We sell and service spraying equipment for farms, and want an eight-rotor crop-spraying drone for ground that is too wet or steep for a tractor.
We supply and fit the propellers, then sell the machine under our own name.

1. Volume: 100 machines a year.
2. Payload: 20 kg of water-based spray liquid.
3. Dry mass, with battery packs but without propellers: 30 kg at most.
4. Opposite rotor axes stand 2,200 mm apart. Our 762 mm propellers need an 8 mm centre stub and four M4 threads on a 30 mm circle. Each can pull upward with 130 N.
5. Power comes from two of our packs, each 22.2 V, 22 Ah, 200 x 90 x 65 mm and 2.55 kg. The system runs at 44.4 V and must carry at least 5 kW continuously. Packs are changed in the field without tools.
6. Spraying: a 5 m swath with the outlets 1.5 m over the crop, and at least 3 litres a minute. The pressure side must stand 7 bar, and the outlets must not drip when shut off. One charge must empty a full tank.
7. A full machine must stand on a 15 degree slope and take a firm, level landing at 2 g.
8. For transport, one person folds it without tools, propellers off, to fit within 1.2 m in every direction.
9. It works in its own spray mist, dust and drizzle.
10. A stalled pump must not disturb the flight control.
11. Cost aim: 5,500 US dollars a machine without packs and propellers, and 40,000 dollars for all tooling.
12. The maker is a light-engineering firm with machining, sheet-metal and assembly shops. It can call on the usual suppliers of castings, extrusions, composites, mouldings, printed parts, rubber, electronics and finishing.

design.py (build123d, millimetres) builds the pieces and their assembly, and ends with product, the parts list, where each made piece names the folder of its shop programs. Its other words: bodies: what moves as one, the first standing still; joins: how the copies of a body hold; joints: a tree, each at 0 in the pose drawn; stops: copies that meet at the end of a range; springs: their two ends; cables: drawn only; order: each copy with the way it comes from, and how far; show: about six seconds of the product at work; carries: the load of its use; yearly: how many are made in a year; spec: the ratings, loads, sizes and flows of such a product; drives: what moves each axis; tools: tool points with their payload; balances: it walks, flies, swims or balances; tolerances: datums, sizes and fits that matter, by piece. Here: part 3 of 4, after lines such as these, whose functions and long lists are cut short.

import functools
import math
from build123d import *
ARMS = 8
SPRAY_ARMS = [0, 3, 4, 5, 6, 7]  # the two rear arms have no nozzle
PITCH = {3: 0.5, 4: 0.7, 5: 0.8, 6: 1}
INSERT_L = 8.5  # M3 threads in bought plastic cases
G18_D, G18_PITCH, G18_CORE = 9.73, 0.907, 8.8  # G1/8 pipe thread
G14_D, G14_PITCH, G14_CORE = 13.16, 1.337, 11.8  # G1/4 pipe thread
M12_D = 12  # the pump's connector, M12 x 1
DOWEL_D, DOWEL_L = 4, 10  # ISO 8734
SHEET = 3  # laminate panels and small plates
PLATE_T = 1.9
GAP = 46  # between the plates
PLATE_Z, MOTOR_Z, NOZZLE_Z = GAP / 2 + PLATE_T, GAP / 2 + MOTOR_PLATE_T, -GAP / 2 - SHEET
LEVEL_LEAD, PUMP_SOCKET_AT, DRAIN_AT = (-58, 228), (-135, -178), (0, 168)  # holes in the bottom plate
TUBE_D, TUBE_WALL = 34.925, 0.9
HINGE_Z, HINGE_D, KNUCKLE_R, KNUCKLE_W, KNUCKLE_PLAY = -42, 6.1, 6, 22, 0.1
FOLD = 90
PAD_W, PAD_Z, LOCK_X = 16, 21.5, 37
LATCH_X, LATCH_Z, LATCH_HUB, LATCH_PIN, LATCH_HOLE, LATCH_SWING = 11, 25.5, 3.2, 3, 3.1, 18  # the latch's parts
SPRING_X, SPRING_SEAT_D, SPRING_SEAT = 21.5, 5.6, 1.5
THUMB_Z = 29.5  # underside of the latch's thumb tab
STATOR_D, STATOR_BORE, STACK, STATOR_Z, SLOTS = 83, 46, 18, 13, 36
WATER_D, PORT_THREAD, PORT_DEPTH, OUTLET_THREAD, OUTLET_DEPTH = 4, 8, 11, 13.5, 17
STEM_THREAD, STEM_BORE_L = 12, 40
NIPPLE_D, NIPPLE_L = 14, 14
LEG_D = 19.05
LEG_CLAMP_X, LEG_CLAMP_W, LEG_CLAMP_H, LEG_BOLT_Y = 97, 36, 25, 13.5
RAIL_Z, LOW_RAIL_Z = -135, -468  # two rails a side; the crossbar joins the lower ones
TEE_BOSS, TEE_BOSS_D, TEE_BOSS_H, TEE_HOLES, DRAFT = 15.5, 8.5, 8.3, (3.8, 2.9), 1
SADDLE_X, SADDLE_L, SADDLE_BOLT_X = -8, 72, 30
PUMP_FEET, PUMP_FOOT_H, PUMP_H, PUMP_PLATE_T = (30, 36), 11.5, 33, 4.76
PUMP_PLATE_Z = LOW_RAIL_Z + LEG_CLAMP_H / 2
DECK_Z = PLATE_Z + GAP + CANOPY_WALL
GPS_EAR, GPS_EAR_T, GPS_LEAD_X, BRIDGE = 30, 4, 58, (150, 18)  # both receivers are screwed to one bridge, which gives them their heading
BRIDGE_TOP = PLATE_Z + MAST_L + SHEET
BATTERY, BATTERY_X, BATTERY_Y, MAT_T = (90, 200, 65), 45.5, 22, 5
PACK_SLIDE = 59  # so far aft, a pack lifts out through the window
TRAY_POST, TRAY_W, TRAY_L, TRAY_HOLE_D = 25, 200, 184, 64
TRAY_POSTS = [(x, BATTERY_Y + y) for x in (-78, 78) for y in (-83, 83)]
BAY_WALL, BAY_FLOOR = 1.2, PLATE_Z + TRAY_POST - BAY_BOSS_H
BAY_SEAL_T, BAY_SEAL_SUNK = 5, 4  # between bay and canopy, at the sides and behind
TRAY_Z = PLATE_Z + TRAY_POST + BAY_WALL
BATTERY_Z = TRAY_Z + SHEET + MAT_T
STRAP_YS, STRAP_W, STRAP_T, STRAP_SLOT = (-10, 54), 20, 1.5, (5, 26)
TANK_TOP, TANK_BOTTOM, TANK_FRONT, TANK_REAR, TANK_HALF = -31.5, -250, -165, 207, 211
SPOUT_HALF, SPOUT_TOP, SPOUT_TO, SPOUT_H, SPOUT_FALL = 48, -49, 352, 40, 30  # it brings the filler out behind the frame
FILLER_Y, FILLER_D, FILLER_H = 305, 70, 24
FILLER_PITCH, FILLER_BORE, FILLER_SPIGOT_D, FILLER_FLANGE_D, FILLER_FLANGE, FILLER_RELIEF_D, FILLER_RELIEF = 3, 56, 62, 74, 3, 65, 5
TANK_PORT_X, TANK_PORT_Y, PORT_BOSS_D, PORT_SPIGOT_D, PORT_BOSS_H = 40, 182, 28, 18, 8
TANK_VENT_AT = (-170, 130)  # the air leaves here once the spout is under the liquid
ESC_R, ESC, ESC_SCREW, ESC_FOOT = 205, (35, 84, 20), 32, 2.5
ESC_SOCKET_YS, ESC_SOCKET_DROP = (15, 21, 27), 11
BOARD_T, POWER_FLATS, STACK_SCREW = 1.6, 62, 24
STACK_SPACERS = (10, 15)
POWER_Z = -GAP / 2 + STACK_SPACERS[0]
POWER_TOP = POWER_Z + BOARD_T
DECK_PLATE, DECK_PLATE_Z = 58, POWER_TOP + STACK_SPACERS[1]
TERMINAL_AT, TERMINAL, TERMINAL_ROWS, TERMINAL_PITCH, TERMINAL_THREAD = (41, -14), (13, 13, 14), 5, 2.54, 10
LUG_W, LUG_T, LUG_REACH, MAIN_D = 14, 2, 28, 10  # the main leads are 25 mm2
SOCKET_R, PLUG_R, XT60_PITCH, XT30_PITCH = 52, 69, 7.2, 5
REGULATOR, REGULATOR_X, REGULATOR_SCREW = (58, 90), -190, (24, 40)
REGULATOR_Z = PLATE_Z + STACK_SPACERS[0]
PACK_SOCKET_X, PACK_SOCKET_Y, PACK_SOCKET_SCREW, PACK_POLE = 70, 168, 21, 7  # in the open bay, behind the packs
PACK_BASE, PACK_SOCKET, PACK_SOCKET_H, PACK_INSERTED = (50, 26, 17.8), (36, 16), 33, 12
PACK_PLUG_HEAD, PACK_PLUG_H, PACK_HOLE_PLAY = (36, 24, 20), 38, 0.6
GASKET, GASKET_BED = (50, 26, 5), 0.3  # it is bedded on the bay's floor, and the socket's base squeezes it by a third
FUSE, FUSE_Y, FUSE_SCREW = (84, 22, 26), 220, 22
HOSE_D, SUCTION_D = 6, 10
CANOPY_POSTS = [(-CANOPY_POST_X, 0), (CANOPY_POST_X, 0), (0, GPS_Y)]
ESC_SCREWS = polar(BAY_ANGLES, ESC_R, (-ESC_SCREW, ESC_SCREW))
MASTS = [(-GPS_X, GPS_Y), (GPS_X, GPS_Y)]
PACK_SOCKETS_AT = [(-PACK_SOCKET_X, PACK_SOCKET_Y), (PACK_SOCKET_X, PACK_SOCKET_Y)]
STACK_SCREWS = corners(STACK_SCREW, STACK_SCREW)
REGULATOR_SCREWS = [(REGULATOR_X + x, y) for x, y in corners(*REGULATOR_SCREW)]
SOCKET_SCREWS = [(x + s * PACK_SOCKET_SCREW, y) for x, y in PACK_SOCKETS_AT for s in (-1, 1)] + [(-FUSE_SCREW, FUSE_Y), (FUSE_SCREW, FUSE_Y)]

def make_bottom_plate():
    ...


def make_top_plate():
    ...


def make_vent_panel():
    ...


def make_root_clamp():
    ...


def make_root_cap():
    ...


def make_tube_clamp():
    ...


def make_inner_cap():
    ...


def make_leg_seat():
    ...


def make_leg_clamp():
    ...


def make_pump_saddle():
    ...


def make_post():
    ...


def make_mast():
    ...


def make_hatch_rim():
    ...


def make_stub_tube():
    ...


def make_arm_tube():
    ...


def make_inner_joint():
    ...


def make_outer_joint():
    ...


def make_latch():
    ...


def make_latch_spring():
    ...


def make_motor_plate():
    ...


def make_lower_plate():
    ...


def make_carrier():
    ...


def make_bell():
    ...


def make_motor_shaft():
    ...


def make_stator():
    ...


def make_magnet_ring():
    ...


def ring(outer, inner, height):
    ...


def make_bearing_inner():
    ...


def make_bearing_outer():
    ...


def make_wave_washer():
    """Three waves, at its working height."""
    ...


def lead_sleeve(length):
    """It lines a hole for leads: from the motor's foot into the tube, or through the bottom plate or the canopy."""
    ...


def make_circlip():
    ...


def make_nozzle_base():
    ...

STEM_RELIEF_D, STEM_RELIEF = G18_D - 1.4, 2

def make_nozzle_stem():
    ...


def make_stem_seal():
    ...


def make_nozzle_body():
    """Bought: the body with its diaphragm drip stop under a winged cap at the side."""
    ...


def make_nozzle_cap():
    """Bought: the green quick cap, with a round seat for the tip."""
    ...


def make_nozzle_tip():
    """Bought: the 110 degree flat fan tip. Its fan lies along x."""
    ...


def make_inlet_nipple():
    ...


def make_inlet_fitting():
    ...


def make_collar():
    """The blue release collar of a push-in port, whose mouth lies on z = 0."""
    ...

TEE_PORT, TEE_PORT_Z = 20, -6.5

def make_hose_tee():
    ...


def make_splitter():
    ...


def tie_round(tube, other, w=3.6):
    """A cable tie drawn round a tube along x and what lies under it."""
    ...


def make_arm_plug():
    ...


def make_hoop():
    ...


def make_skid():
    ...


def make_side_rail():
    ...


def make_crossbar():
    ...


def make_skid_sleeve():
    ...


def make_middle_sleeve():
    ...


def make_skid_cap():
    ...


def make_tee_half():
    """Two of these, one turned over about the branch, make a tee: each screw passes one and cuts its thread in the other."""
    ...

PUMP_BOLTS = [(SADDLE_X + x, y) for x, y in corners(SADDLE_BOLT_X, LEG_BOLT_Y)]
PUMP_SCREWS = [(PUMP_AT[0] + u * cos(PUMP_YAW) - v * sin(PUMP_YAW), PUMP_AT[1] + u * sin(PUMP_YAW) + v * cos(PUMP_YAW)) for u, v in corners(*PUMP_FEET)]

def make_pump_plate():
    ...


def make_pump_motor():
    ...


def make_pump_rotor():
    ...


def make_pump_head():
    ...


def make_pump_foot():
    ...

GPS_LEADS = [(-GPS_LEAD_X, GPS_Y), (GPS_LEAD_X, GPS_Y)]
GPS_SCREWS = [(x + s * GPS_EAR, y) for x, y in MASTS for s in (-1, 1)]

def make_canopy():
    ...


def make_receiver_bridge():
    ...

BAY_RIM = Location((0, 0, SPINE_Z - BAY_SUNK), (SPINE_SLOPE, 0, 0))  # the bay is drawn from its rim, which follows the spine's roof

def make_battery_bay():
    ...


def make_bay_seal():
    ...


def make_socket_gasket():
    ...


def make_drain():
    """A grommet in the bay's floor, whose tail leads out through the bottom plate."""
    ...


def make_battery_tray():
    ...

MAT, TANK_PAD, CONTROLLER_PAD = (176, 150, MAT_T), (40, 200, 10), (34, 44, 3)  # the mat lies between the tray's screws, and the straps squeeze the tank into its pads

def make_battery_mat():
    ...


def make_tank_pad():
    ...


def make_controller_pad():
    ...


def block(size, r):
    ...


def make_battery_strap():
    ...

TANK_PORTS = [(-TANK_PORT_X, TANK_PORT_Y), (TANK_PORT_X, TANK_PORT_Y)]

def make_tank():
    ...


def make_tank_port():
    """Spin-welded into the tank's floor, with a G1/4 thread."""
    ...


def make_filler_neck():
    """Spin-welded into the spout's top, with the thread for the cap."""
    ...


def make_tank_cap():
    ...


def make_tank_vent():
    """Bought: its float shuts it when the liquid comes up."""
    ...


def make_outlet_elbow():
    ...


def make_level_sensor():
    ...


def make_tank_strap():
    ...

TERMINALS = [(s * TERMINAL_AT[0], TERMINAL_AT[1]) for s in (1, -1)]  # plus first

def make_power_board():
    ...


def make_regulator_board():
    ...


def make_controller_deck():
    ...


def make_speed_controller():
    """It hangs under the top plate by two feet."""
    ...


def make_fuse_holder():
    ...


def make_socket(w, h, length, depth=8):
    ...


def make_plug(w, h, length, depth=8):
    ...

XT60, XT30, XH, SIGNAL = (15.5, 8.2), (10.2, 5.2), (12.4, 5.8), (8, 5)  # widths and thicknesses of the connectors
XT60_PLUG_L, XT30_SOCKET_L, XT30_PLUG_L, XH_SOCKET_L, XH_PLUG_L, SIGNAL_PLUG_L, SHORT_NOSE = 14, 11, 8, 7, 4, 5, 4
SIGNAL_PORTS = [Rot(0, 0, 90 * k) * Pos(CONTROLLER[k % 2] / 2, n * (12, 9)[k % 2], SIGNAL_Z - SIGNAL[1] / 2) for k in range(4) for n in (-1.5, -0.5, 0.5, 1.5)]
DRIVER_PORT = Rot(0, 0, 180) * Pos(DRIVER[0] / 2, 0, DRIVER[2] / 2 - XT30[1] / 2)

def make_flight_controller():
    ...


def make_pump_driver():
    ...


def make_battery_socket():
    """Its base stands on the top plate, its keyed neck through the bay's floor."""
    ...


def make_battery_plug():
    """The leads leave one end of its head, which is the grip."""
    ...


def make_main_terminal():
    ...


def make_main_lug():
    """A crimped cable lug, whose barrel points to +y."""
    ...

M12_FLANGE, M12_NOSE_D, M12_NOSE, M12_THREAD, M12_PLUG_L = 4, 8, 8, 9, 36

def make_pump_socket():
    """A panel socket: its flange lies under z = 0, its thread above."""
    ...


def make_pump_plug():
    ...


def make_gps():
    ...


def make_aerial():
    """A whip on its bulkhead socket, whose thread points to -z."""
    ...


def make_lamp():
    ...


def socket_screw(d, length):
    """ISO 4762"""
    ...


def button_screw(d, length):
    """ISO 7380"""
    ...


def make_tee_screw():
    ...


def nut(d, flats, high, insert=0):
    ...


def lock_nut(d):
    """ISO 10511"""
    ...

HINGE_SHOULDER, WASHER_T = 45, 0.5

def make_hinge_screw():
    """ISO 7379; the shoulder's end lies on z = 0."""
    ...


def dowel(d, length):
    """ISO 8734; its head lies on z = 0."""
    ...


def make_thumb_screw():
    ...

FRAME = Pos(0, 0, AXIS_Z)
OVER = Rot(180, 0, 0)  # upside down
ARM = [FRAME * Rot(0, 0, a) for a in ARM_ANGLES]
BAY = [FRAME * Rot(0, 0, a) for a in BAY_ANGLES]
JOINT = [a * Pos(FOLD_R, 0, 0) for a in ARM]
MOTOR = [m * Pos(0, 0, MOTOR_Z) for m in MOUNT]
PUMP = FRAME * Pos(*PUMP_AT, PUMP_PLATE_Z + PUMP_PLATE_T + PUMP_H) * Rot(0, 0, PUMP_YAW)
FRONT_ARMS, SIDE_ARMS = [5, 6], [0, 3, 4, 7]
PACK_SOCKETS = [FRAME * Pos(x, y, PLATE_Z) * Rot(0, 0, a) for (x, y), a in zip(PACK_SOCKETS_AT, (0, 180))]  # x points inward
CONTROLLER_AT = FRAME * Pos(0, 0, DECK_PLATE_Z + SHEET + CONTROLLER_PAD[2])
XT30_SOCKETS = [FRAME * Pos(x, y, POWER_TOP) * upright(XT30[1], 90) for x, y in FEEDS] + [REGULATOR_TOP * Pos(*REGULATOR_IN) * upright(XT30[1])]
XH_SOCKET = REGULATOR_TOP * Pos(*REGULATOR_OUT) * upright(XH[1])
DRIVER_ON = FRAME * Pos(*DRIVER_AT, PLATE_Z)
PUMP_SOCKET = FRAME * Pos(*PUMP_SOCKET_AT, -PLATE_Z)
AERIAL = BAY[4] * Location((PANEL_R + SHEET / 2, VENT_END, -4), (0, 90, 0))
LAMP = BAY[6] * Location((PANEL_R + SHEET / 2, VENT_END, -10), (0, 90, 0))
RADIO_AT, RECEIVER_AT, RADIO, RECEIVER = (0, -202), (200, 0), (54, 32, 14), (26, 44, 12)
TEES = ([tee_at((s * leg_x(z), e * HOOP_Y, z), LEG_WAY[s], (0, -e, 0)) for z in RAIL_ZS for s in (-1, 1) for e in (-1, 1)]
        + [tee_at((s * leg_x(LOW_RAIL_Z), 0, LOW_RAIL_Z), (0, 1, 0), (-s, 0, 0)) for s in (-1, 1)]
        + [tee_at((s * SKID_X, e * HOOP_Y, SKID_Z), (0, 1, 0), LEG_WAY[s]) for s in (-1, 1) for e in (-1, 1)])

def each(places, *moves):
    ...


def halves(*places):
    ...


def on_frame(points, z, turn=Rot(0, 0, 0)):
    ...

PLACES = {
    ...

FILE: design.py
    "Tee screw": each(each(TEES, Pos(0, 0, 0), Rot(0, 180, 0)), Pos(TEE_BOSS, TEE_BOSS, TEE_BOSS_H)),
    "Pump saddle": halves(*on_frame([(SADDLE_X, 0)], LOW_RAIL_Z)),
    "Pump plate": on_frame([(0, 0)], PUMP_PLATE_Z),
    "Pump clamp bolt": on_frame(PUMP_BOLTS, PUMP_PLATE_Z - LEG_CLAMP_H, OVER),
    "Pump motor": [PUMP], "Pump rotor": [PUMP], "Pump head": [PUMP], "Pump foot": [PUMP],
    "Pump screw": on_frame(PUMP_SCREWS, PUMP_PLATE_Z + PUMP_PLATE_T + PUMP_FOOT_H),
    "Tank": [FRAME],
    "Tank port": on_frame(TANK_PORTS, TANK_BOTTOM),
    "Level sensor": on_frame(TANK_PORTS[:1], TANK_BOTTOM - PORT_BOSS_H, OVER),
    "Outlet elbow": on_frame(TANK_PORTS[1:], TANK_BOTTOM - PORT_BOSS_H, Rot(0, 0, -90) * OVER),
    "Filler neck": on_frame([(0, FILLER_Y)], SPOUT_TOP),
    "Tank cap": on_frame([(0, FILLER_Y)], SPOUT_TOP + FILLER_H),
    "Tank vent": on_frame([TANK_VENT_AT], TANK_TOP),
    "Tank strap": on_frame([(-LEG_CLAMP_X, 0), (LEG_CLAMP_X, 0)], 0),
    "Tank pad": on_frame([(-54, 0), (54, 0)], -PLATE_Z - TANK_PAD[2]),
    "Speed controller": each(BAY, Pos(ESC_R, 0, GAP / 2)),
    "Speed controller screw": on_frame(ESC_SCREWS, PLATE_Z),
    "Grommet": on_frame([LEVEL_LEAD, DRAIN_AT], -GAP / 2) + on_frame(MASTS + GPS_LEADS, DECK_Z),
    "Pump socket": [PUMP_SOCKET],
    "Pump socket nut": [PUMP_SOCKET * Pos(0, 0, PLATE_T)],
    "Pump plug": [PUMP_SOCKET * Pos(0, 0, -M12_FLANGE)],
    "Power board": on_frame([(0, 0)], POWER_Z),
    "XT60 socket": each(BAY, Pos(SOCKET_R, 0, POWER_TOP)),
    "XT60 plug": each(BAY, Pos(PLUG_R, 0, POWER_TOP)),
    "XT30 socket": XT30_SOCKETS,
    "XT30 plug": each(XT30_SOCKETS, Pos(XT30_SOCKET_L, 0, 0)) + [DRIVER_ON * DRIVER_PORT],
    "XH socket": [XH_SOCKET],
    "XH plug": [XH_SOCKET * Pos(XH_SOCKET_L, 0, 0)],
    "Main terminal": on_frame(TERMINALS, POWER_TOP),
    "Main lug": on_frame(TERMINALS, POWER_TOP + TERMINAL[2]),
    "Lug screw": on_frame(TERMINALS, POWER_TOP + TERMINAL[2] + LUG_T),
    "Short spacer": on_frame(STACK_SCREWS, -GAP / 2) + on_frame(REGULATOR_SCREWS, PLATE_Z),
    "Long spacer": on_frame(STACK_SCREWS, POWER_TOP),
    "Controller deck": on_frame([(0, 0)], DECK_PLATE_Z),
    "Stack bolt": on_frame(STACK_SCREWS, DECK_PLATE_Z + SHEET),
    "Spacer screw": on_frame(STACK_SCREWS, -PLATE_Z, OVER) + on_frame(REGULATOR_SCREWS, GAP / 2, OVER),
    "Controller pad": on_frame([(0, 0)], DECK_PLATE_Z + SHEET),
    "Flight controller": [CONTROLLER_AT],
    "Signal plug": each([CONTROLLER_AT], *SIGNAL_PORTS),
    "Pump driver": [DRIVER_ON],
    "Regulator board": on_frame([(REGULATOR_X, 0)], REGULATOR_Z),
    "Regulator screw": on_frame(REGULATOR_SCREWS, REGULATOR_Z + BOARD_T),
    "Telemetry radio": on_frame([RADIO_AT], PLATE_Z),
    "Receiver": on_frame([RECEIVER_AT], PLATE_Z),
    "Aerial": [AERIAL],
    "Status lamp": [LAMP],
    "Panel nut": each([AERIAL, LAMP], Pos(0, 0, -SHEET) * OVER),
    "Battery socket": PACK_SOCKETS,
    "Main fuse": on_frame([(0, FUSE_Y)], PLATE_Z),
    "Socket screw": on_frame(SOCKET_SCREWS, GAP / 2, OVER),
    "Socket gasket": on_frame(PACK_SOCKETS_AT, BAY_FLOOR + GASKET_BED - GASKET[2]),
    "Battery plug": each(PACK_SOCKETS, Pos(0, 0, PACK_SOCKET_H)),
    "Tray post": on_frame(TRAY_POSTS, PLATE_Z),
    "Tray screw": on_frame(TRAY_POSTS, GAP / 2, OVER) + on_frame(TRAY_POSTS, TRAY_Z + SHEET),
    "Battery tray": on_frame([(0, 0)], TRAY_Z),
    "Battery bay": [FRAME * BAY_RIM],
    "Bay seal": [FRAME * BAY_RIM * Pos(0, 0, -BAY_SEAL_SUNK - BAY_SEAL_T)],
    "Drain": on_frame([DRAIN_AT], BAY_FLOOR),
    "Battery mat": on_frame([(0, BATTERY_Y)], TRAY_Z + SHEET),
    "Battery": on_frame([(-BATTERY_X, BATTERY_Y), (BATTERY_X, BATTERY_Y)], BATTERY_Z),
    "Battery strap": on_frame([(0, y) for y in STRAP_YS], 0),
    "Canopy": [FRAME],
    "Thumb screw": on_frame(CANOPY_POSTS, DECK_Z),
    "Mast": on_frame(MASTS, PLATE_Z),
    "Mast screw": on_frame(MASTS, GAP / 2, OVER) + on_frame(MASTS, BRIDGE_TOP),
    "Receiver bridge": on_frame([(0, 0)], BRIDGE_TOP - SHEET),
    "Satellite receiver": on_frame(MASTS, BRIDGE_TOP),
    "Receiver screw": on_frame(GPS_SCREWS, BRIDGE_TOP + GPS_EAR_T),
    "Receiver nut": on_frame(GPS_SCREWS, BRIDGE_TOP - SHEET, OVER),
}


def placed(name, piece):
    return [place * piece for place in PLACES[name]]


if __name__ == "__main__":
    assembly = Compound(children=[
        *placed("Bottom plate", make_bottom_plate()),  # Bottom plate
        *placed("Top plate", make_top_plate()),  # Top plate
        *placed("Vent panel", make_vent_panel()),  # Vent panel
        *placed("Root clamp", make_root_clamp()),  # Root clamp
        *placed("Root cap", make_root_cap()),  # Root cap
        *placed("Inner clamp", make_tube_clamp()),  # Inner clamp
        *placed("Inner cap", make_inner_cap()),  # Inner cap
        *placed("Root bolt", socket_screw(4, 35)),  # Root bolt
        *placed("Root screw", button_screw(4, 10)),  # Root screw
        *placed("Inner bolt", socket_screw(3, 35)),  # Inner bolt
        *placed("Inner screw", button_screw(3, 8)),  # Inner screw
        *placed("Clamp dowel", dowel(DOWEL_D, DOWEL_L)),  # Clamp dowel
        *placed("Hatch rim", make_hatch_rim()),  # Hatch rim
        *placed("Post", make_post()),  # Post
        *placed("Post screw", button_screw(3, 8)),  # Post screw
        *placed("Stub tube", make_stub_tube()),  # Stub tube
        *placed("Inner joint", make_inner_joint()),  # Inner joint
        *placed("Outer joint", make_outer_joint()),  # Outer joint
        *placed("Hinge screw", make_hinge_screw()),  # Hinge screw
        *placed("Hinge nut", lock_nut(5)),  # Hinge nut
        *placed("Pinch screw", socket_screw(4, 16)),  # Pinch screw
        *placed("Lock screw", button_screw(4, 6)),  # Lock screw
        *placed("Latch", make_latch()),  # Latch
        *placed("Latch pin", dowel(LATCH_PIN, PAD_W)),  # Latch pin
        *placed("Latch spring", make_latch_spring()),  # Latch spring
        *placed("Arm tube", make_arm_tube()),  # Arm tube
        *placed("Arm plug", make_arm_plug()),  # Arm plug
        *placed("Mount clamp", make_tube_clamp()),  # Mount clamp
        *placed("Motor plate", make_motor_plate()),  # Motor plate
        *placed("Lower plate", make_lower_plate()),  # Lower plate
        *placed("Mount dowel", dowel(DOWEL_D, DOWEL_L)),  # Mount dowel
        *placed("Mount bolt", socket_screw(3, 60)),  # Mount bolt
        *placed("Mount nut", lock_nut(3)),  # Mount nut
        *placed("Carrier", make_carrier()),  # Carrier
        *placed("Motor screw", button_screw(4, 10)),  # Motor screw
        *placed("Lead sleeve", lead_sleeve(14)),  # Lead sleeve
        *placed("Stator", make_stator()),  # Stator
        *placed("Bearing outer ring", make_bearing_outer()),  # Bearing outer ring
        *placed("Bearing inner ring", make_bearing_inner()),  # Bearing inner ring
        *placed("Wave washer", make_wave_washer()),  # Wave washer
        *placed("Bell", make_bell()),  # Bell
        *placed("Magnet ring", make_magnet_ring()),  # Magnet ring
        *placed("Motor shaft", make_motor_shaft()),  # Motor shaft
        *placed("Circlip", make_circlip()),  # Circlip
        *placed("Nozzle base", make_nozzle_base()),  # Nozzle base
        *placed("Nozzle screw", button_screw(3, 12)),  # Nozzle screw
        *placed("Nozzle nut", lock_nut(3)),  # Nozzle nut
        *placed("Nozzle stem", make_nozzle_stem()),  # Nozzle stem
        *placed("Stem seal", make_stem_seal()),  # Stem seal
        *placed("Nozzle body", make_nozzle_body()),  # Nozzle body
        *placed("Nozzle cap", make_nozzle_cap()),  # Nozzle cap
        *placed("Nozzle tip", make_nozzle_tip()),  # Nozzle tip
        *placed("Inlet nipple", make_inlet_nipple()),  # Inlet nipple
        *placed("Inlet fitting", make_inlet_fitting()),  # Inlet fitting
        *placed("Inlet collar", make_collar()),  # Inlet collar
        *placed("Hose tie", tie_round(TUBE_D, HOSE_D + 0.3)),  # Hose tie
        *placed("Stub tie", tie_round(TUBE_D, HOSE_D + 0.3)),  # Stub tie
        *placed("Lead tie", tie_round(LEG_D, HOSE_D + 0.3)),  # Lead tie
        *placed("Splitter", make_splitter()),  # Splitter
        *placed("Splitter collar", make_collar()),  # Splitter collar
        *placed("Splitter screw", button_screw(3, 8)),  # Splitter screw
        *placed("Hose tee", make_hose_tee()),  # Hose tee
        *placed("Tee tie", tie_round(TUBE_D, -2 * TEE_PORT_Z)),  # Tee tie
        *placed("Hose tee screw", button_screw(3, 20)),  # Hose tee screw
        *placed("Hose tee nut", lock_nut(3)),  # Hose tee nut
        *placed("Hoop", make_hoop()),  # Hoop
        *placed("Leg seat", make_leg_seat()),  # Leg seat
        *placed("Leg clamp", make_leg_clamp()),  # Leg clamp
        *placed("Seat screw", button_screw(3, 8)),  # Seat screw
        *placed("Leg bolt", button_screw(3, 18)),  # Leg bolt
        *placed("Strap washer", ring(7, 3.2, WASHER_T)),  # Strap washer
        *placed("Strap bolt", button_screw(3, 22)),  # Strap bolt
        *placed("Skid", make_skid()),  # Skid
        *placed("Skid sleeve", make_skid_sleeve()),  # Skid sleeve
        *placed("Middle sleeve", make_middle_sleeve()),  # Middle sleeve
        *placed("Skid cap", make_skid_cap()),  # Skid cap
        *placed("Side rail", make_side_rail()),  # Side rail
        *placed("Crossbar", make_crossbar()),  # Crossbar
        *placed("Tee half", make_tee_half()),  # Tee half
        *placed("Tee screw", make_tee_screw()),  # Tee screw
        *placed("Pump saddle", make_pump_saddle()),  # Pump saddle
        *placed("Pump plate", make_pump_plate()),  # Pump plate
        *placed("Pump clamp bolt", button_screw(3, 30)),  # Pump clamp bolt
        *placed("Pump motor", make_pump_motor()),  # Pump motor
        *placed("Pump rotor", make_pump_rotor()),  # Pump rotor
        *placed("Pump head", make_pump_head()),  # Pump head
        *placed("Pump foot", make_pump_foot()),  # Pump foot
        *placed("Pump screw", socket_screw(3, 16)),  # Pump screw
        *placed("Tank", make_tank()),  # Tank
        *placed("Tank port", make_tank_port()),  # Tank port
        *placed("Level sensor", make_level_sensor()),  # Level sensor
        *placed("Outlet elbow", make_outlet_elbow()),  # Outlet elbow
        *placed("Filler neck", make_filler_neck()),  # Filler neck
        *placed("Tank cap", make_tank_cap()),  # Tank cap
        *placed("Tank vent", make_tank_vent()),  # Tank vent
        *placed("Tank strap", make_tank_strap()),  # Tank strap
        *placed("Tank pad", make_tank_pad()),  # Tank pad
        *placed("Speed controller", make_speed_controller()),  # Speed controller
        *placed("Speed controller screw", button_screw(3, 6)),  # Speed controller screw
        *placed("Grommet", lead_sleeve(6)),  # Grommet
        *placed("Pump socket", make_pump_socket()),  # Pump socket
        *placed("Pump socket nut", nut(M12_D, 15, 3)),  # Pump socket nut
        *placed("Pump plug", make_pump_plug()),  # Pump plug
        *placed("Power board", make_power_board()),  # Power board
        *placed("XT60 socket", make_socket(*XT60, PLUG_R - SOCKET_R)),  # XT60 socket
        *placed("XT60 plug", make_plug(*XT60, XT60_PLUG_L)),  # XT60 plug
        *placed("XT30 socket", make_socket(*XT30, XT30_SOCKET_L)),  # XT30 socket
        *placed("XT30 plug", make_plug(*XT30, XT30_PLUG_L)),  # XT30 plug
        *placed("XH socket", make_socket(*XH, XH_SOCKET_L, SHORT_NOSE)),  # XH socket
        *placed("XH plug", make_plug(*XH, XH_PLUG_L, SHORT_NOSE)),  # XH plug
        *placed("Main terminal", make_main_terminal()),  # Main terminal
        *placed("Main lug", make_main_lug()),  # Main lug
        *placed("Lug screw", socket_screw(6, 10)),  # Lug screw
        *placed("Short spacer", ring(6, 3, STACK_SPACERS[0])),  # Short spacer
        *placed("Long spacer", ring(6, 3.2, STACK_SPACERS[1])),  # Long spacer
        *placed("Controller deck", make_controller_deck()),  # Controller deck
        *placed("Stack bolt", socket_screw(3, 25)),  # Stack bolt
        *placed("Spacer screw", button_screw(3, 6)),  # Spacer screw
        *placed("Controller pad", make_controller_pad()),  # Controller pad
        *placed("Flight controller", make_flight_controller()),  # Flight controller
        *placed("Signal plug", make_plug(*SIGNAL, SIGNAL_PLUG_L, SHORT_NOSE)),  # Signal plug
        *placed("Pump driver", make_pump_driver()),  # Pump driver

        *placed("Regulator board", make_regulator_board()),  # Regulator board
        *placed("Regulator screw", button_screw(3, 6)),  # Regulator screw
        *placed("Telemetry radio", block(RADIO, 2)),  # Telemetry radio
        *placed("Receiver", block(RECEIVER, 2)),  # Receiver
        *placed("Aerial", make_aerial()),  # Aerial
        *placed("Status lamp", make_lamp()),  # Status lamp
        *placed("Panel nut", nut(6, 10, 3.2)),  # Panel nut
        *placed("Battery socket", make_battery_socket()),  # Battery socket
        *placed("Main fuse", make_fuse_holder()),  # Main fuse
        *placed("Socket screw", button_screw(3, 8)),  # Socket screw
        *placed("Socket gasket", make_socket_gasket()),  # Socket gasket
        *placed("Battery plug", make_battery_plug()),  # Battery plug
        *placed("Tray post", ring(8, 4, TRAY_POST)),  # Tray post
        *placed("Tray screw", button_screw(4, 12)),  # Tray screw
        *placed("Battery tray", make_battery_tray()),  # Battery tray
        *placed("Battery bay", make_battery_bay()),  # Battery bay
        *placed("Bay seal", make_bay_seal()),  # Bay seal
        *placed("Drain", make_drain()),  # Drain
        *placed("Battery mat", make_battery_mat()),  # Battery mat
        *placed("Battery", block(BATTERY, 4)),  # Battery
        *placed("Battery strap", make_battery_strap()),  # Battery strap
        *placed("Canopy", make_canopy()),  # Canopy
        *placed("Thumb screw", make_thumb_screw()),  # Thumb screw
        *placed("Mast", make_mast()),  # Mast
        *placed("Mast screw", button_screw(4, 10)),  # Mast screw
        *placed("Receiver bridge", make_receiver_bridge()),  # Receiver bridge
        *placed("Satellite receiver", make_gps()),  # Satellite receiver
        *placed("Receiver screw", button_screw(3, 12)),  # Receiver screw
        *placed("Receiver nut", lock_nut(3)),  # Receiver nut
    ])

# ================================================================ the product

LAMINATE = "phenolic laminate"
ALUMINIUM, HARD_ALUMINIUM, ACETAL = "aluminium 6061-T6", "aluminium 7075-T6", "acetal (POM)"
MOTOR_SET = "frameless outrunner motor 8318, 100 KV, 36 slots, 42 poles, 48 V, 60 A"
PUMP_UNIT = "diaphragm pump 12 V 48 W, 4 l/min, 7 bar, with motor, pressure switch and push-in ports"
NOZZLE_UNIT = "spray nozzle G1/8 with sealing washer, diaphragm drip stop, quick cap and round 110-015 flat fan tip"
FITTING_UNIT = "push-in hose connector for liquids, G1/8 with O-ring, 6 mm, blue collar, 10 bar"
SPLITTER_UNIT = "push-in Y splitter, 6 mm tube, side inlet, 10 bar"
PUMP_SOCKET_UNIT = "M12 panel socket with nut and O-ring, 2 poles, 16 A, 63 V, IP67"


def made(folder, material, finish, **more):
    return {"folder": folder, "material": material, "finish": finish, **more}


def bought(name, material, finish, grams, **more):
    return {"bought": name, "material": material, "finish": finish, "grams": grams, **more}


def standard(name):
    return {"bought": name, "finish": "stainless steel"}


def thread(male, d, start, end, pitch=None):
    return {"male": male, "d": d, "pitch": pitch or PITCH[d], "from": list(start), "to": list(end)}


def down_thread(male, d, top, bottom, pitch=None, x=0, y=0):
    return thread(male, d, (x, y, top), (x, y, bottom), pitch)


PIECES = {
    "Bottom plate": made("bottom_plate", HARD_ALUMINIUM, "black anodised"),
    "Top plate": made("top_plate", HARD_ALUMINIUM, "black anodised"),
    "Vent panel": made("vent_panel", LAMINATE, "black plastic"),
    "Root clamp": made("root_clamp", ALUMINIUM, "aluminium"),
    "Root cap": made("root_cap", ALUMINIUM, "aluminium"),
    "Inner clamp": made("tube_clamp", ALUMINIUM, "black anodised"),
    "Inner cap": made("inner_cap", ALUMINIUM, "black anodised"),
    "Mount clamp": made("tube_clamp", ALUMINIUM, "black anodised"),
    "Leg seat": made("leg_seat", ALUMINIUM, "#d8304c anodised"),
    "Leg clamp": made("leg_clamp", ALUMINIUM, "#d8304c anodised"),
    "Pump saddle": made("pump_saddle", ACETAL, "black plastic"),
    "Post": made("post", ALUMINIUM, "#d8304c anodised"),
    "Mast": made("mast", ALUMINIUM, "black anodised"),
    "Stub tube": made("stub_tube", ALUMINIUM, "black anodised"),
    "Arm tube": made("arm_tube", ALUMINIUM, "black anodised"),
    "Inner joint": made("inner_joint", HARD_ALUMINIUM, "aluminium"),
    "Outer joint": made("outer_joint", HARD_ALUMINIUM, "aluminium"),
    "Latch": made("latch", HARD_ALUMINIUM, "aluminium"),
    "Latch spring": made("latch_spring", "stainless steel 304", "stainless steel"),
    "Motor plate": made("motor_plate", HARD_ALUMINIUM, "black anodised"),
    "Lower plate": made("lower_plate", LAMINATE, "black plastic"),
    "Carrier": made("carrier", ALUMINIUM, "black anodised"),
    "Bell": made("bell", ALUMINIUM, "black anodised"),
    "Motor shaft": made("motor_shaft", "stainless steel 303", "stainless steel"),
    "Nozzle base": made("nozzle_base", ALUMINIUM, "black anodised"),
    "Nozzle stem": made("nozzle_stem", ALUMINIUM, "black anodised", threads=[down_thread(True, G18_D, STEM_THREAD, STEM_RELIEF, G18_PITCH)]),
    "Hoop": made("hoop", ALUMINIUM, "aluminium"),
    "Skid": made("skid", ALUMINIUM, "aluminium"),
    "Side rail": made("side_rail", ALUMINIUM, "aluminium"),
    "Crossbar": made("crossbar", ALUMINIUM, "aluminium"),
    "Skid sleeve": made("skid_sleeve", "foam", "black foam"),
    "Middle sleeve": made("middle_sleeve", "foam", "black foam"),
    "Tee half": made("tee_half", "PA6-GF30", "black plastic"),
    "Pump plate": made("pump_plate", "aluminium 5052-H32", "black anodised"),
    "Tank": made("tank", "HDPE", "#eeeae0 plastic"),
    "Filler neck": made("filler_neck", "HDPE", "#eeeae0 plastic", threads=[down_thread(True, FILLER_D, FILLER_H, FILLER_FLANGE + FILLER_RELIEF, FILLER_PITCH)]),
    "Tank port": made("tank_port", "HDPE", "#eeeae0 plastic"),
    "Tank strap": made("tank_strap", "aluminium 5052-H32", "aluminium"),
    "Tank pad": made("tank_pad", "foam", "black foam"),
    "Power board": made("power_board", "FR4", "black"),
    "Regulator board": made("regulator_board", "FR4", "green"),
    "Controller deck": made("controller_deck", LAMINATE, "black plastic"),
    "Controller pad": made("controller_pad", "foam", "grey foam"),
    "Battery tray": made("battery_tray", LAMINATE, "black plastic"),
    "Battery bay": made("battery_bay", "ASA", "#f0f0f4 plastic"),
    "Battery mat": made("battery_mat", "foam", "black foam"),
    "Canopy": made("canopy", "ASA", "#e8142f plastic"),
    "Bay seal": made("bay_seal", "foam", "black foam"),
    "Socket gasket": made("socket_gasket", "foam", "black foam"),
    "Hatch rim": made("hatch_rim", "foam", "black foam"),
    "Receiver bridge": made("receiver_bridge", LAMINATE, "black plastic"),

    "Stator": bought(MOTOR_SET, "copper on silicon steel", "copper", 300),
    "Magnet ring": bought(MOTOR_SET, "neodymium magnets in a steel ring", "nickel", 125),
    "Bearing outer ring": {"bought": "BEARING 6901"},
    "Bearing inner ring": {"bought": "BEARING 6901"},
    "Wave washer": bought("wave spring washer for bearing 6901, 23.6 x 19.5 x 0.3, free height 2.5, 35 N", "spring steel", "blackened spring steel", 0.3),
    "Circlip": bought("shaft circlip DIN 471 12 x 1, groove 11.5 x 1.1", "spring steel", "blackened spring steel", 0.5),
    "Lead sleeve": bought("rubber sleeve grommet for a 12 mm hole, 14 long", "rubber", "black rubber", 0.8),
    "Hinge screw": bought("shoulder screw 6 x 45, M5, ISO 7379, 12.9", "alloy steel 12.9", "blackened steel", 14, threads=[down_thread(True, 5, -0.5, -9.5)]),
    "Latch pin": bought("hardened dowel pin 3 m6 x 16, stainless steel C1, ISO 8734", "stainless steel 420", "stainless steel", 0.9),
    **{name: bought("hardened dowel pin 4 m6 x 10, stainless steel C1, ISO 8734", "stainless steel 420", "stainless steel", 1) for name in ("Clamp dowel", "Mount dowel")},
    "Stem seal": {"bought": "ORING 10x1.5", "material": "rubber FKM", "finish": "black rubber"},
    "Grommet": bought("rubber sleeve grommet for a 12 mm hole, 6 long", "rubber", "black rubber", 0.4),
    "Drain": bought("rubber drain grommet for a 10 mm hole, with a tail 9 x 75", "rubber EPDM", "black rubber", 3),
    "Arm plug": bought("tube end plug for tube dia. 35 x 1-2", "rubber", "black rubber", 7),
    "Nozzle body": bought(NOZZLE_UNIT, "PA6-GF30", "black plastic", 28, threads=[down_thread(True, G18_D, 6, 0, G18_PITCH)]),
    "Nozzle cap": bought(NOZZLE_UNIT, "pom", "#10b088 plastic", 6.5),
    "Nozzle tip": bought(NOZZLE_UNIT, "pom", "#10b088 plastic", 1.5),
    "Inlet nipple": bought("extension nipple G1/8 x 14 with O-ring, 10 bar", "PA6-GF30", "black plastic", 2.2,
                           threads=[down_thread(True, G18_D, 0, -6, G18_PITCH), down_thread(False, G18_D, NIPPLE_L, NIPPLE_L - PORT_THREAD, G18_PITCH)]),
    "Inlet fitting": bought(FITTING_UNIT, "brass", "brass", 14.1, threads=[down_thread(True, G18_D, 0, -6, G18_PITCH)]),
    "Inlet collar": bought(FITTING_UNIT, "pom", "#2a3cc0 plastic", 0.3),
    "Splitter": bought(SPLITTER_UNIT, "pbt", "black plastic", 12, threads=[down_thread(False, 3, 0, -INSERT_L)]),
    "Splitter collar": bought(SPLITTER_UNIT, "pom", "#2a3cc0 plastic", 0.3),
    "Hose tee": bought("push-in tee, 6 mm tube, with screw eye, 10 bar", "pbt", "black plastic", 8),
    **{name: bought("cable tie 3.6 x 200, nylon, 180 N", "pa66", "black plastic", 0.9, flexible=True) for name in ("Hose tie", "Stub tie", "Tee tie", "Lead tie")},
    "Skid cap": bought("tube end cap over tube dia. 19", "rubber", "#e8405c rubber", 4),
    "Pump motor": bought(PUMP_UNIT, "steel", "chrome", 230),
    "Pump rotor": bought(PUMP_UNIT, "copper on silicon steel", "copper", 170),
    "Pump head": bought(PUMP_UNIT, "PA6-GF30", "black plastic", 150),
    "Pump foot": bought(PUMP_UNIT, "steel", "black paint", 50),
    "Tank cap": bought("vented screw cap 70 mm with gasket and breather valve", "PP", "black plastic", 25, threads=[down_thread(False, FILLER_D, 0, -16, FILLER_PITCH)]),
    "Tank vent": bought("tank vent valve with float, in a grommet for an 18 mm hole", "rubber FKM", "black rubber", 7),
    "Outlet elbow": bought("push-in elbow G1/4 with O-ring, 10 mm tube, with strainer, 10 bar", "pbt", "black plastic", 24, threads=[down_thread(True, G14_D, 0, -7, G14_PITCH)]),
    "Level sensor": bought("optical level sensor G1/4 with O-ring, 5 V", "polysulfone", "black plastic", 10, threads=[down_thread(True, G14_D, 0, -9, G14_PITCH)]),
    "Speed controller": bought("brushless speed controller 80 A, 6-14S, 60 V, potted, with bullet sockets", "aluminium", "black anodised", 110,
                               threads=[down_thread(False, 3, 0, -6, y=y) for y in (-ESC_SCREW, ESC_SCREW)]),
    "Flight controller": bought("crop-spraying flight controller 5 V 2 W with gyroscopes, accelerometers and barometer", "aluminium", "aluminium", 60),
    "Pump driver": bought("brushed motor controller 24-60 V, output 12 V 15 A, soft start, current limit, potted, with XT30 socket", "aluminium", "black anodised", 48),
    "Satellite receiver": bought("GNSS receiver with compass, 5 V 0.5 W, with two screw ears", "ABS", "white plastic", 35),
    "Telemetry radio": bought("telemetry radio 915 MHz, 5 V 1 W", "aluminium", "dark grey paint", 30),
    "Receiver": bought("radio control receiver 2.4 GHz, 5 V 0.3 W", "ABS", "dark grey plastic", 14),
    "Aerial": bought("whip aerial 915 MHz on an M6 bulkhead socket", "rubber", "black plastic", 14, threads=[down_thread(True, 6, 0, -9, 1)]),
    "Status lamp": bought("panel LED lamp M6, 5 V 0.1 W", "PC", "white plastic", 2, threads=[down_thread(True, 6, 0, -12, 1)]),
    "XT60 socket": bought("XT60 board socket, 60 A", "PA6", "yellow plastic", 4),
    "XT60 plug": bought("XT60 plug, 60 A", "PA6", "yellow plastic", 4),
    "XT30 socket": bought("XT30 upright board socket, 15 A", "PA6", "yellow plastic", 1),
    "XT30 plug": bought("XT30 plug, 15 A", "PA6", "yellow plastic", 1),
    "XH socket": bought("JST XH upright board socket, 4 poles, 3 A", "PA6", "white plastic", 0.4),
    "XH plug": bought("JST XH plug, 4 poles, 3 A", "PA6", "white plastic", 0.3),
    "Signal plug": bought("latching signal plug, 1.25 mm pitch, 1 A a pole", "PA6", "white plastic", 0.2),
    "Pump socket": bought(PUMP_SOCKET_UNIT, "PA6-GF30", "black plastic", 5, threads=[down_thread(True, M12_D, M12_THREAD, 0, 1)]),
    "Pump socket nut": bought(PUMP_SOCKET_UNIT, "brass", "nickel", 2, threads=[down_thread(False, M12_D, 3, 0, 1)]),
    "Pump plug": bought("M12 push-pull plug, 2 poles, 16 A, 63 V, IP67", "PA6-GF30", "black plastic", 11),
    "Main terminal": bought("solder-in power terminal M6, 25 pins, 300 A, 450 A peak", "brass", "tin", 18, threads=[down_thread(False, 6, TERMINAL[2], TERMINAL[2] - TERMINAL_THREAD)]),
    "Main lug": bought("crimp cable lug 25 mm2, M6", "copper", "tin", 9),
    "Battery socket": bought("anti-spark battery socket, 12 mm contacts, 300 A, 500 A peak, potted, screw fixing", "PA6", "black plastic", 44,
                             threads=[down_thread(False, 3, 0, INSERT_L, x=x) for x in (-PACK_SOCKET_SCREW, PACK_SOCKET_SCREW)]),
    "Battery plug": bought("anti-spark battery plug, angled, 12 mm contacts, 300 A, 500 A peak, splash-proof", "PA6", "black plastic", 42),
    "Main fuse": bought("bolt-down fuse 300 A 58 V, slow, in a covered holder", "PBT-GF30 V0", "black plastic", 62,
                        threads=[down_thread(False, 3, 0, INSERT_L, x=x) for x in (-FUSE_SCREW, FUSE_SCREW)]),
    "Battery": bought("lithium polymer battery pack 6S 22.2 V 22 Ah 25C with protection and thermistor", "lithium polymer", "#8e94b0 plastic", 2550),
    "Battery strap": bought("hook-and-loop battery strap 20 x 600", "fabric", "black fabric", 12, flexible=True),
    "Short spacer": bought("aluminium round spacer M3 x 10, threaded, outside 6", "aluminium", "plain aluminium", 0.6, threads=[down_thread(False, 3, 0, STACK_SPACERS[0])]),
    "Long spacer": bought("aluminium round spacer M3 x 15, plain, outside 6", "aluminium", "plain aluminium", 0.8),
    "Tray post": bought("aluminium round spacer M4 x 25, threaded, outside 8", "aluminium", "plain aluminium", 2.6, threads=[down_thread(False, 4, 0, TRAY_POST)]),
    "Thumb screw": bought("knurled thumb screw M3 x 8, with collar, head 12 x 7.5", "stainless steel 303", "stainless steel", 3.6, threads=[down_thread(True, 3, 0, -8)]),
    # Every machine screw without a lock nut is set with medium threadlocker. The root bolts take 2.2 N m, the inner bolts 1 N m, the mount bolts 0.6 N m.
    # Root and inner bolts stay finger-tight until the top plate's dowels have drawn the caps into place.
    "Tee screw": standard("TAPPING 3.5x16"),
    "Hinge nut": standard("ISO10511 M5"),
    "Panel nut": standard("ISO4035 M6"),
    "Root bolt": standard("ISO4762 M4x35"),
    "Leg bolt": standard("ISO7380 M3x18"),
    "Strap bolt": standard("ISO7380 M3x22"),
    "Strap washer": standard("ISO7089 M3"),
    "Stack bolt": standard("ISO4762 M3x25"),
    "Lug screw": standard("ISO4762 M6x10"),
    **{name: standard("ISO7380 M3x12") for name in ("Nozzle screw", "Receiver screw")},
    "Pump clamp bolt": standard("ISO7380 M3x30"),
    "Inner bolt": standard("ISO4762 M3x35"),
    "Mount bolt": standard("ISO4762 M3x60"),
    **{name: standard("ISO10511 M3") for name in ("Mount nut", "Nozzle nut", "Hose tee nut", "Receiver nut")},
    **{name: standard("ISO7380 M3x8") for name in ("Inner screw", "Seat screw", "Post screw", "Splitter screw", "Socket screw")},
    **{name: standard("ISO7380 M3x6") for name in ("Spacer screw", "Regulator screw", "Speed controller screw")},
    **{name: standard("ISO7380 M4x10") for name in ("Root screw", "Motor screw", "Mast screw")},
    "Tray screw": standard("ISO7380 M4x12"),
    "Pinch screw": standard("ISO4762 M4x16"),
    "Pump screw": standard("ISO4762 M3x16"),
    "Lock screw": standard("ISO7380 M4x6"),
    "Hose tee screw": standard("ISO7380 M3x20"),
}


def copies(name, part=slice(None)):
    return [f"{name}-{k + 1}" for k in range(len(PLACES[name]))][part]


def share(name, k, among=ARMS):
    """The copies of a piece that belong to the k-th arm, nozzle or tee."""
    count = len(PLACES[name]) // among
    return copies(name, slice(k * count, (k + 1) * count))


def one(name, k=0):
    return f"{name}-{k + 1}"


def point(place, *local):
    return [round(v, 2) for v in (place * Pos(*local)).position]


def way(place, *local):
    return [round(v, 6) + 0 for v in (place * Pos(*local)).position - place.position]


ARM_PIECES = ["Outer joint", "Latch pin", "Latch spring", "Arm tube", "Arm plug", "Mount clamp", "Motor plate", "Lower plate", "Mount dowel", "Mount bolt", "Mount nut",
              "Carrier", "Motor screw", "Lead sleeve", "Stator", "Bearing outer ring", "Wave washer"]
NOZZLE_PIECES = ["Nozzle base", "Nozzle screw", "Nozzle nut", "Nozzle stem", "Stem seal", "Nozzle body", "Nozzle cap", "Nozzle tip", "Inlet nipple", "Inlet fitting", "Inlet collar"]
ROTOR_PIECES = ["Bell", "Magnet ring", "Motor shaft", "Circlip", "Bearing inner ring"]
ROOT_HALVES = ["Inner clamp", "Root clamp", "Inner cap", "Root cap"]  # in the order of their dowels
BODIES, JOINS, JOINTS, STOPS, SPRINGS, DRIVES = {"frame": ["Bottom plate-1"]}, [], [], [], [], []
for k in range(ARMS):
    arm, latch, rotor, fold = (f"{name} {k + 1}" for name in ("arm", "latch", "rotor", "fold"))
    BODIES[arm] = [c for name in ARM_PIECES for c in share(name, k)] + [share("Pinch screw", k)[1], share("Lock screw", k)[1]]
    BODIES[latch] = [one("Latch", k)]
    BODIES[rotor] = [c for name in ROTOR_PIECES for c in share(name, k)]
    if k in SPRAY_ARMS:
        n, nozzles = SPRAY_ARMS.index(k), len(SPRAY_ARMS)
        BODIES[arm] += [c for name in NOZZLE_PIECES for c in share(name, n, nozzles)] + share("Hose tie", n, nozzles)
        JOINS += [[tie, one("Arm tube", k), "tie"] for tie in share("Hose tie", n, nozzles)]
        JOINS.append([one("Nozzle cap", n), one("Nozzle body", n), "press"])  # a bayonet
    across = way(JOINT[k], 0, 1, 0)
    JOINTS += [
        {"name": fold, "type": "hinge", "on": "frame", "moves": arm, "at": point(JOINT[k], 0, 0, HINGE_Z), "axis": across, "range": [0, FOLD],
         "after": {latch: LATCH_SWING}, "holds_by": [one("Latch", k), one("Inner joint", k)]},  # the arms are longer than the legs and fold with the drone on a stand
        {"name": latch, "type": "hinge", "on": arm, "moves": latch, "at": point(JOINT[k], LATCH_X, 0, LATCH_Z), "axis": across, "range": [0, LATCH_SWING]},
        {"name": rotor, "type": "hinge", "on": arm, "moves": rotor, "at": point(MOTOR[k], 0, 0, STATOR_Z + STACK / 2), "axis": [0, 0, 1]}]
    STOPS += [{"joint": joint, "at": angle, "between": [one(piece, k), one("Outer joint", k)]}
              for joint, piece, angles in ((fold, "Inner joint", (0, FOLD)), (latch, "Latch", (0, LATCH_SWING))) for angle in angles]
    SPRINGS.append({"copy": one("Latch spring", k), "from": [arm, point(JOINT[k], SPRING_X, 0, PAD_Z - SPRING_SEAT)], "to": [latch, point(JOINT[k], SPRING_X, 0, THUMB_Z + SPRING_SEAT)]})
    # 100 KV gives 0.095 N m an ampere: 26 A rated, 47 A peak; 4200 rpm at 44 V
    DRIVES.append({"joint": rotor, "by": [one("Stator", k), one("Magnet ring", k)], "rated": 2.5, "peak": 4.5, "speed": 25200})
    JOINS += [[one("Stub tube", k), one("Inner joint", k), "clamp"], [one("Arm tube", k), one("Outer joint", k), "clamp"],
              [one("Latch pin", k), one("Outer joint", k), "press"], [one("Arm plug", k), one("Arm tube", k), "press"],
              [one("Lead sleeve", k), one("Carrier", k), "press"], [one("Stator", k), one("Carrier", k), "glue"],
              [one("Magnet ring", k), one("Bell", k), "glue"], [one("Motor shaft", k), one("Bell", k), "press"],
              [one("Circlip", k), one("Motor shaft", k), "snap"], [one("XT60 socket", k), "Power board-1", "solder"], [one("XT60 plug", k), one("XT60 socket", k), "press"]]
    JOINS += [[share("Bearing outer ring", k)[0], one("Carrier", k), "glue"]] + [[c, one("Motor shaft", k), "press"] for c in share("Bearing inner ring", k)]
    JOINS += [[one(name, k), one("Stub tube", k), "clamp"] for name in ROOT_HALVES] + [[c, one("Arm tube", k), "clamp"] for c in share("Mount clamp", k)]
    # Thrust puts 2.2 kN of shear into each plate at an arm's root: two dowels carry it there, and those in the inner clamp also pin the tube.
    JOINS += [[one("Clamp dowel", n * ARMS + k), one(name, k), "press"] for n, name in enumerate(ROOT_HALVES)] + [[one("Mount dowel", k), share("Mount clamp", k)[2], "press"]]

BODIES["pump shaft"] = ["Pump rotor-1"]
JOINTS.append({"name": "pump", "type": "hinge", "on": "frame", "moves": "pump shaft", "at": point(PUMP, 0, 0, 0), "axis": way(PUMP, 1, 0, 0)})
DRIVES.append({"joint": "pump", "by": ["Pump motor-1", "Pump rotor-1"], "rated": 0.11, "peak": 0.3, "speed": 18000})

TEE_TUBES = ([(hoop, rail) for rail in copies("Side rail") for hoop in copies("Hoop")] + [(rail, "Crossbar-1") for rail in copies("Side rail")[2:]]
             + [(hoop, skid) for skid in copies("Skid") for hoop in copies("Hoop")])
SKID_OF_CORNER = ["Skid-1", "Skid-2", "Skid-2", "Skid-1"]
JOINS += [[half, tube, "clamp"] for k, tubes in enumerate(TEE_TUBES) for half in share("Tee half", k, len(TEES)) for tube in tubes]
JOINS += [[c, one("Hoop", k), "clamp"] for k in range(2) for c in share("Leg seat", k, 2) + share("Leg clamp", k, 2)] + [[c, "Crossbar-1", "clamp"] for c in copies("Pump saddle")]
JOINS += [[one("Skid sleeve", k), skid, "press"] for k, skid in enumerate(SKID_OF_CORNER)] + [[one("Skid cap", k), skid, "press"] for k, skid in enumerate(SKID_OF_CORNER)]
JOINS += [[sleeve, skid, "press"] for sleeve, skid in zip(copies("Middle sleeve"), copies("Skid"))]
JOINS.append(["Pump head-1", "Pump motor-1", "press"])  # its maker screws the head to the motor
JOINS.append(["Pump foot-1", "Pump motor-1", "weld"])  # its maker spot-welds the steel foot to the can
JOINS += [[c, panel, "press"] for c, panel in zip(copies("Grommet"), 2 * ["Bottom plate-1"] + 4 * ["Canopy-1"])] + [["Drain-1", "Battery bay-1", "press"], ["Tank vent-1", "Tank-1", "press"]]
JOINS += [[c, "Tank-1", "weld"] for c in copies("Tank port") + copies("Filler neck")] + [[c, "Bottom plate-1", "glue"] for c in copies("Tank pad")]
JOINS += [[one("Tee tie", n), c, "tie"] for n, k in enumerate(FRONT_ARMS) for c in (one("Hose tee", n), one("Stub tube", k))]
JOINS += [[one("Stub tie", n), one("Stub tube", k), "tie"] for n, k in enumerate(SIDE_ARMS)]
JOINS += [[tie, tube, "tie"] for tie, tube in zip(copies("Lead tie"), 3 * ["Hoop-1"] + ["Crossbar-1"])]
JOINS += [[c, "Power board-1", "solder"] for c in copies("Main terminal") + copies("XT30 socket")[:2]] + [[c, "Regulator board-1", "solder"] for c in ("XT30 socket-3", "XH socket-1")]
SOCKETS_OF = {"Battery plug": copies("Battery socket"), "XT30 plug": copies("XT30 socket") + ["Pump driver-1"], "XH plug": ["XH socket-1"], "Pump plug": ["Pump socket-1"],
              "Signal plug": len(SIGNAL_PORTS) * ["Flight controller-1"]}
JOINS += [[plug, socket, "press"] for name, sockets in SOCKETS_OF.items() for plug, socket in zip(copies(name), sockets)]  # these and the XT60 plugs are pushed in by hand
JOINS += [[strap, c, "tie"] for strap in copies("Battery strap") for c in copies("Battery") + ["Battery tray-1"]]
JOINS += [["Controller pad-1", "Controller deck-1", "glue"], ["Flight controller-1", "Controller pad-1", "glue"], ["Battery mat-1", "Battery tray-1", "glue"],
          *[[c, "Battery bay-1", "glue"] for c in copies("Bay seal") + copies("Socket gasket")],
          *[[c, "Top plate-1", "glue"] for c in ("Telemetry radio-1", "Receiver-1", "Pump driver-1", "Hatch rim-1")]]  # all on double-sided tape, as are the tank's pads


def put(names, local=(0, 0, 1), travel=80):
    """Steps that bring each copy in along an axis of its own; those that come the same way share a step."""
    steps = {}
    for copy in copies(names) if isinstance(names, str) else names:
        name, number = copy.rsplit("-", 1)
        steps.setdefault(tuple(way(PLACES[name][int(number) - 1], *local)), []).append(copy)
    return [{"put": some, "from": list(side), "travel": travel} for side, some in steps.items()]


def unit(names, side, travel=80):
    return [{"put": names, "from": list(side), "travel": travel}]


def group(name, steps):
    return [{"group": name, "steps": steps}]


def tied(names):
    return [{"put": names, "in_place": "tied"}]


TOP, BELOW, OUT, IN, FRONT, BACK = (0, 0, 1), (0, 0, -1), (1, 0, 0), (-1, 0, 0), (0, -1, 0), (0, 1, 0)


def arm_steps(k):
    """A motor, and then its arm from the joint outward. Each bearing is pressed on by its inner ring, and its outer ring slides into the carrier."""
    mine = lambda name: share(name, k)
    lower, upper = ([a, b] for a, b in zip(mine("Bearing outer ring"), mine("Bearing inner ring")))
    steps = group(f"rotor {k + 1}", [{"put": mine("Bell")}] + put(mine("Motor shaft")) + unit(upper, BELOW) + put(mine("Magnet ring"), BELOW))
    steps += group(f"motor {k + 1}", [{"put": mine("Carrier")}] + put(mine("Lead sleeve")) + put(mine("Stator")) + put(mine("Wave washer")) + unit([f"@rotor {k + 1}"], TOP)
                   + unit(lower, BELOW) + put(mine("Circlip"), BELOW) + put(mine("Motor plate"), BELOW) + put(mine("Motor screw")))
    under = mine("Lower plate")
    if k in SPRAY_ARMS:
        its = lambda name: share(name, SPRAY_ARMS.index(k), len(SPRAY_ARMS))
        steps += group(f"nozzle {k + 1}", [{"put": its("Nozzle base")}] + put(its("Stem seal"), BELOW) + put(its("Nozzle stem"), BELOW)
                       + unit(its("Nozzle body") + its("Nozzle cap") + its("Nozzle tip"), BELOW) + put(its("Inlet nipple"))
                       + unit(its("Inlet fitting") + its("Inlet collar"), way(ARM[k], *IN)) + put(under) + put(its("Nozzle screw")) + put(its("Nozzle nut")))
        under = [f"@nozzle {k + 1}"]
    clamps, screws = mine("Mount clamp"), list(zip(mine("Pinch screw"), mine("Lock screw")))
    steps += group(f"stub {k + 1}", [{"put": mine("Inner joint")}] + put(mine("Stub tube"), OUT) + put(screws[0]))
    return steps + group(f"arm {k + 1}", [{"put": mine("Outer joint")}] + put(mine("Arm tube"), OUT) + put(screws[1]) + put(mine("Arm plug"))
                         + put(clamps[2:3]) + put(mine("Mount dowel")) + put(clamps[:1]) + unit(under, BELOW) + put(clamps[1::2])
                         + unit([f"@motor {k + 1}"], TOP) + put(mine("Mount bolt")) + put(mine("Mount nut")))


def root_steps(k):
    """The lower halves are pinned to the plate, the stub drops on the inner one's dowel, and its caps are bolted on finger-tight before the next stub comes."""
    steps = []
    for n, name in enumerate(ROOT_HALVES[:2]):
        steps += unit([one(name, k)], TOP) + put([one("Clamp dowel", n * ARMS + k)], travel=20)
    return steps + unit([f"@stub {k + 1}"], TOP) + put([one(name, k) for name in ROOT_HALVES[2:]]) + put(share("Inner bolt", k) + share("Root bolt", k))


def tube_steps(tube, k):
    """A tube between two tees, from the k-th on. Both are screwed shut before the next tube comes."""
    halves_of = [share("Tee half", n, len(TEES)) for n in (k, k + 1)]
    if way(TEES[k], *TOP) != way(TEES[k + 1], *TOP):
        halves_of[1].reverse()
    first, second = zip(*halves_of)
    screws = copies("Tee screw", slice(2 * k, 2 * k + 4))
    return put(first, travel=30) + unit([tube], way(TEES[k], *BELOW), 30) + put(second, travel=30) + put(screws, travel=30)


def part(name, start, stop=None):
    return copies(name, slice(start, stop))


ORDER = [step for k in range(ARMS) for step in arm_steps(k)]
for k in range(2):
    ORDER += group(f"skid {k + 1}", [{"put": [one("Skid", k)]}] + unit([one("Middle sleeve", k)], BACK, 600))
ORDER += group("landing gear", [{"put": copies("Hoop")}]
               + [step for k, tube in enumerate(copies("Side rail") + ["Crossbar-1", "@skid 1", "@skid 2"]) for step in tube_steps(tube, 2 * k)]
               + unit(part("Skid sleeve", 0, 2), FRONT, 200) + unit(part("Skid sleeve", 2), BACK, 200) + put("Skid cap")
               + put("Pump saddle", travel=30) + put("Pump plate") + put("Pump clamp bolt")
               + unit(["Pump motor-1", "Pump rotor-1", "Pump head-1", "Pump foot-1"], TOP) + put("Pump screw"))
ORDER += group("power board", [{"put": ["Power board-1"]}] + put("XT60 socket") + put("Main terminal") + put(part("XT30 socket", 0, 2), OUT) + put("XT60 plug", OUT, 20))
ORDER += group("regulator", [{"put": ["Regulator board-1"]}] + put(["XT30 socket-3", "XH socket-1"], OUT))
ORDER += group("top plate", [{"put": ["Top plate-1"]}] + put(part("Post", 8)) + put(part("Post screw", 16)) + put("Tray post") + put(part("Tray screw", 0, 4))
               + put("Battery socket") + put("Main fuse") + put("Socket screw") + put("Mast") + put(part("Mast screw", 0, 2))
               + put(part("Short spacer", 4)) + put(part("Spacer screw", 4)) + put("Speed controller", BELOW) + put("Speed controller screw")
               + unit(["@regulator"], TOP) + put("Regulator screw") + put(["Telemetry radio-1", "Receiver-1", "Pump driver-1", "Hatch rim-1"]))
ORDER += group("tank", [{"put": ["Tank-1"]}] + put("Tank port", BELOW) + put(["Level sensor-1", "Outlet elbow-1"]) + put("Filler neck") + put("Tank cap") + put("Tank vent")
               + unit(["Tank strap-1"], IN, 160) + unit(["Tank strap-2"], OUT, 160))
ORDER += group("bay", [{"put": ["Battery bay-1"]}] + put("Drain", travel=200) + put("Bay seal", BELOW, 200) + put("Socket gasket", BELOW))
ORDER += group("canopy", [{"put": ["Canopy-1"]}] + put(part("Grommet", 2)))
ORDER += ([{"put": ["Bottom plate-1"]}] + put(part("Grommet", 0, 2)) + put("Pump socket", BELOW) + put("Pump socket nut") + put(part("Post", 0, 8)) + put(part("Post screw", 0, 8))
          + put(part("Short spacer", 0, 4)) + put(part("Spacer screw", 0, 4)) + unit(["@power board"], TOP) + put("Long spacer") + put("Controller deck") + put("Stack bolt")
          + put("Controller pad") + put("Flight controller") + unit(["Splitter-1"] + copies("Splitter collar"), BELOW) + put("Splitter screw")
          + put(part("Hose tee", 2), BELOW) + put("Hose tee screw") + put("Hose tee nut") + put("Leg seat", BELOW) + put("Seat screw")
          + [step for k in range(ARMS) for step in root_steps(k)] + unit(copies("Vent panel"), TOP) + put(["Aerial-1", "Status lamp-1"], travel=20)
          + [{"put": [c], "path": [way(place, 0, 0, 10), [0, 0, 60]]} for c, place in zip(copies("Panel nut"), PLACES["Panel nut"])]
          + unit(["@top plate"], TOP) + put(part("Clamp dowel", 2 * ARMS), travel=20) + put(part("Post screw", 8, 16)) + put("Root screw") + put("Inner screw")
          + put("XT30 plug", OUT, 20) + put("XH plug", OUT, 20) + put("Main lug") + put("Lug screw") + put("Signal plug", OUT, 10)
          + unit(["@landing gear"], BELOW) + put("Leg clamp") + put("Leg bolt") + put("Pump plug", BELOW, 20)
          + put("Tank pad", BELOW, 20) + [{"put": ["@tank"], "path": [[0, 0, -70], [0, 600, 0]]}] + put("Strap washer", travel=30) + put("Strap bolt", travel=30))
for k in range(ARMS):
    ORDER += unit([f"@arm {k + 1}"], way(ARM[k], *OUT)) + put(share("Hinge screw", k)) + put(share("Hinge nut", k))
    ORDER += put(share("Latch spring", k)) + put(share("Latch", k)) + put(share("Latch pin", k), travel=30)
ORDER += (put(part("Hose tee", 0, 2), BELOW) + tied(copies("Tee tie") + copies("Stub tie") + copies("Hose tie") + copies("Lead tie"))
          + unit(["@bay"], TOP, 150) + put("Battery tray", travel=150) + put(part("Tray screw", 4), travel=150) + put("Battery mat", travel=150)
          + unit(["@canopy"], TOP, 200) + put("Thumb screw") + put("Receiver bridge") + put(part("Mast screw", 2)) + put("Satellite receiver")
          + put("Receiver screw") + put("Receiver nut", travel=20))
# The packs go in last, through the canopy's window and forward under the hood, and are plugged in the open bay.
ORDER += [{"put": copies("Battery"), "path": [[0, PACK_SLIDE, 0], [0, 0, 150]]}] + tied(copies("Battery strap")) + put("Battery plug", travel=150)


# Rails, drivers and leads
#   44.4 V, 115 A in hover, 210 A rated, 380 A for seconds: two 6S packs -> anti-spark plugs in the open bay -> 25 mm2 silicone leads -> lugs on the power board;
#     the 300 A main fuse lies in the link between the two sockets, so that pulling either plug cuts everything;
#     the leads are paired along the centre line, which keeps their field off the compasses
#   44.4 V, 26 A rated, 47 A peak each: power board -> XT60 -> 12 AWG pair -> speed controller 1-8 (80 A) -> bullet plugs -> three phase leads in the arm -> motor 1-8
#   44.4 V, 3.2 A peak: 5 A fuse on the power board -> XT30 -> 1.5 mm2 pair -> pump driver (15 A, soft start)
#     -> 12 V, 4 A rated, 11 A peak -> XT30 -> socket in the bottom plate -> plug -> pair down the left leg -> pump
#   44.4 V, 0.25 A: 3 A fuse on the power board -> XT30 -> 0.75 mm2 pair -> XT30 -> regulator board: two converters, each behind a 1 A fuse, and either carries the load
#   5 V, 1.5 A: regulator board -> XH -> flight controller -> a plugged multicore lead each to both satellite receivers, the telemetry radio, the receiver,
#     the level sensor and the status lamp, and a signal lead to each speed controller and the pump driver; a coaxial lead joins the radio to its aerial
#   There are no brakes, encoders or fans. The radio's disarm command stops the motors.
def run(d, finish, *stations):
    """A cable or hose through stations (body, point) or (body, point, direction); without one it heads from the last point to the next."""
    through = []
    for k, (body, where, *heading) in enumerate(stations):
        before, after = (Vector(stations[i][1]) for i in (max(k - 1, 0), min(k + 1, len(stations) - 1)))
        ways = [v.normalized() for v in (Vector(where) - before, after - Vector(where)) if v.length]
        through.append([body, list(where), [round(v, 4) for v in (Vector(heading[0]) if heading else sum(ways, Vector())).normalized()]])
    return {"d": d, "finish": finish, "through": through}


def via(place, *points, body="frame"):
    """Stations in a place's own coordinates: (x, y, z), or (x, y, z, direction)."""
    return [(body, point(place, *p[:3]), *[way(place, *d) for d in p[3:]]) for p in points]


RED, BLACK, CLEAR_HOSE = "red rubber", "black rubber", "clear"
ESC_FACE, ESC_LEAD_Z = ESC_R - ESC[0] / 2, GAP / 2 - ESC_SOCKET_DROP
MAIN_Z, PACK_LEAD_Z = PLATE_Z + 11, PLATE_Z + PACK_SOCKET_H + PACK_PLUG_H - PACK_PLUG_HEAD[2] / 2
PACK_LEAD_X = PACK_SOCKET_X - PACK_BASE[0] / 2  # both leads leave a battery socket's inner end, the red one on the same side in each
MAIN_BEND = 34  # they turn fore and aft, so that each runs close beside its return under the compasses
PAIR_X = PACK_LEAD_X - MAIN_BEND
HATCH_X, HATCH_Y = 30, 76  # the main leads pass over the hatch's rim here, under the satellite receivers' leads
ESC_PORTS = [1, 3, 5, 8, 10, 11, 13, 0]  # which of the flight controller's sockets serves what
RECEIVER_PORT, LEVEL_PORT, SUPPLY_PORT, DRIVER_SIGNAL_PORT, LAMP_PORT, RADIO_PORT, GPS_PORTS = 2, 6, 9, 12, 14, 15, (7, 4)
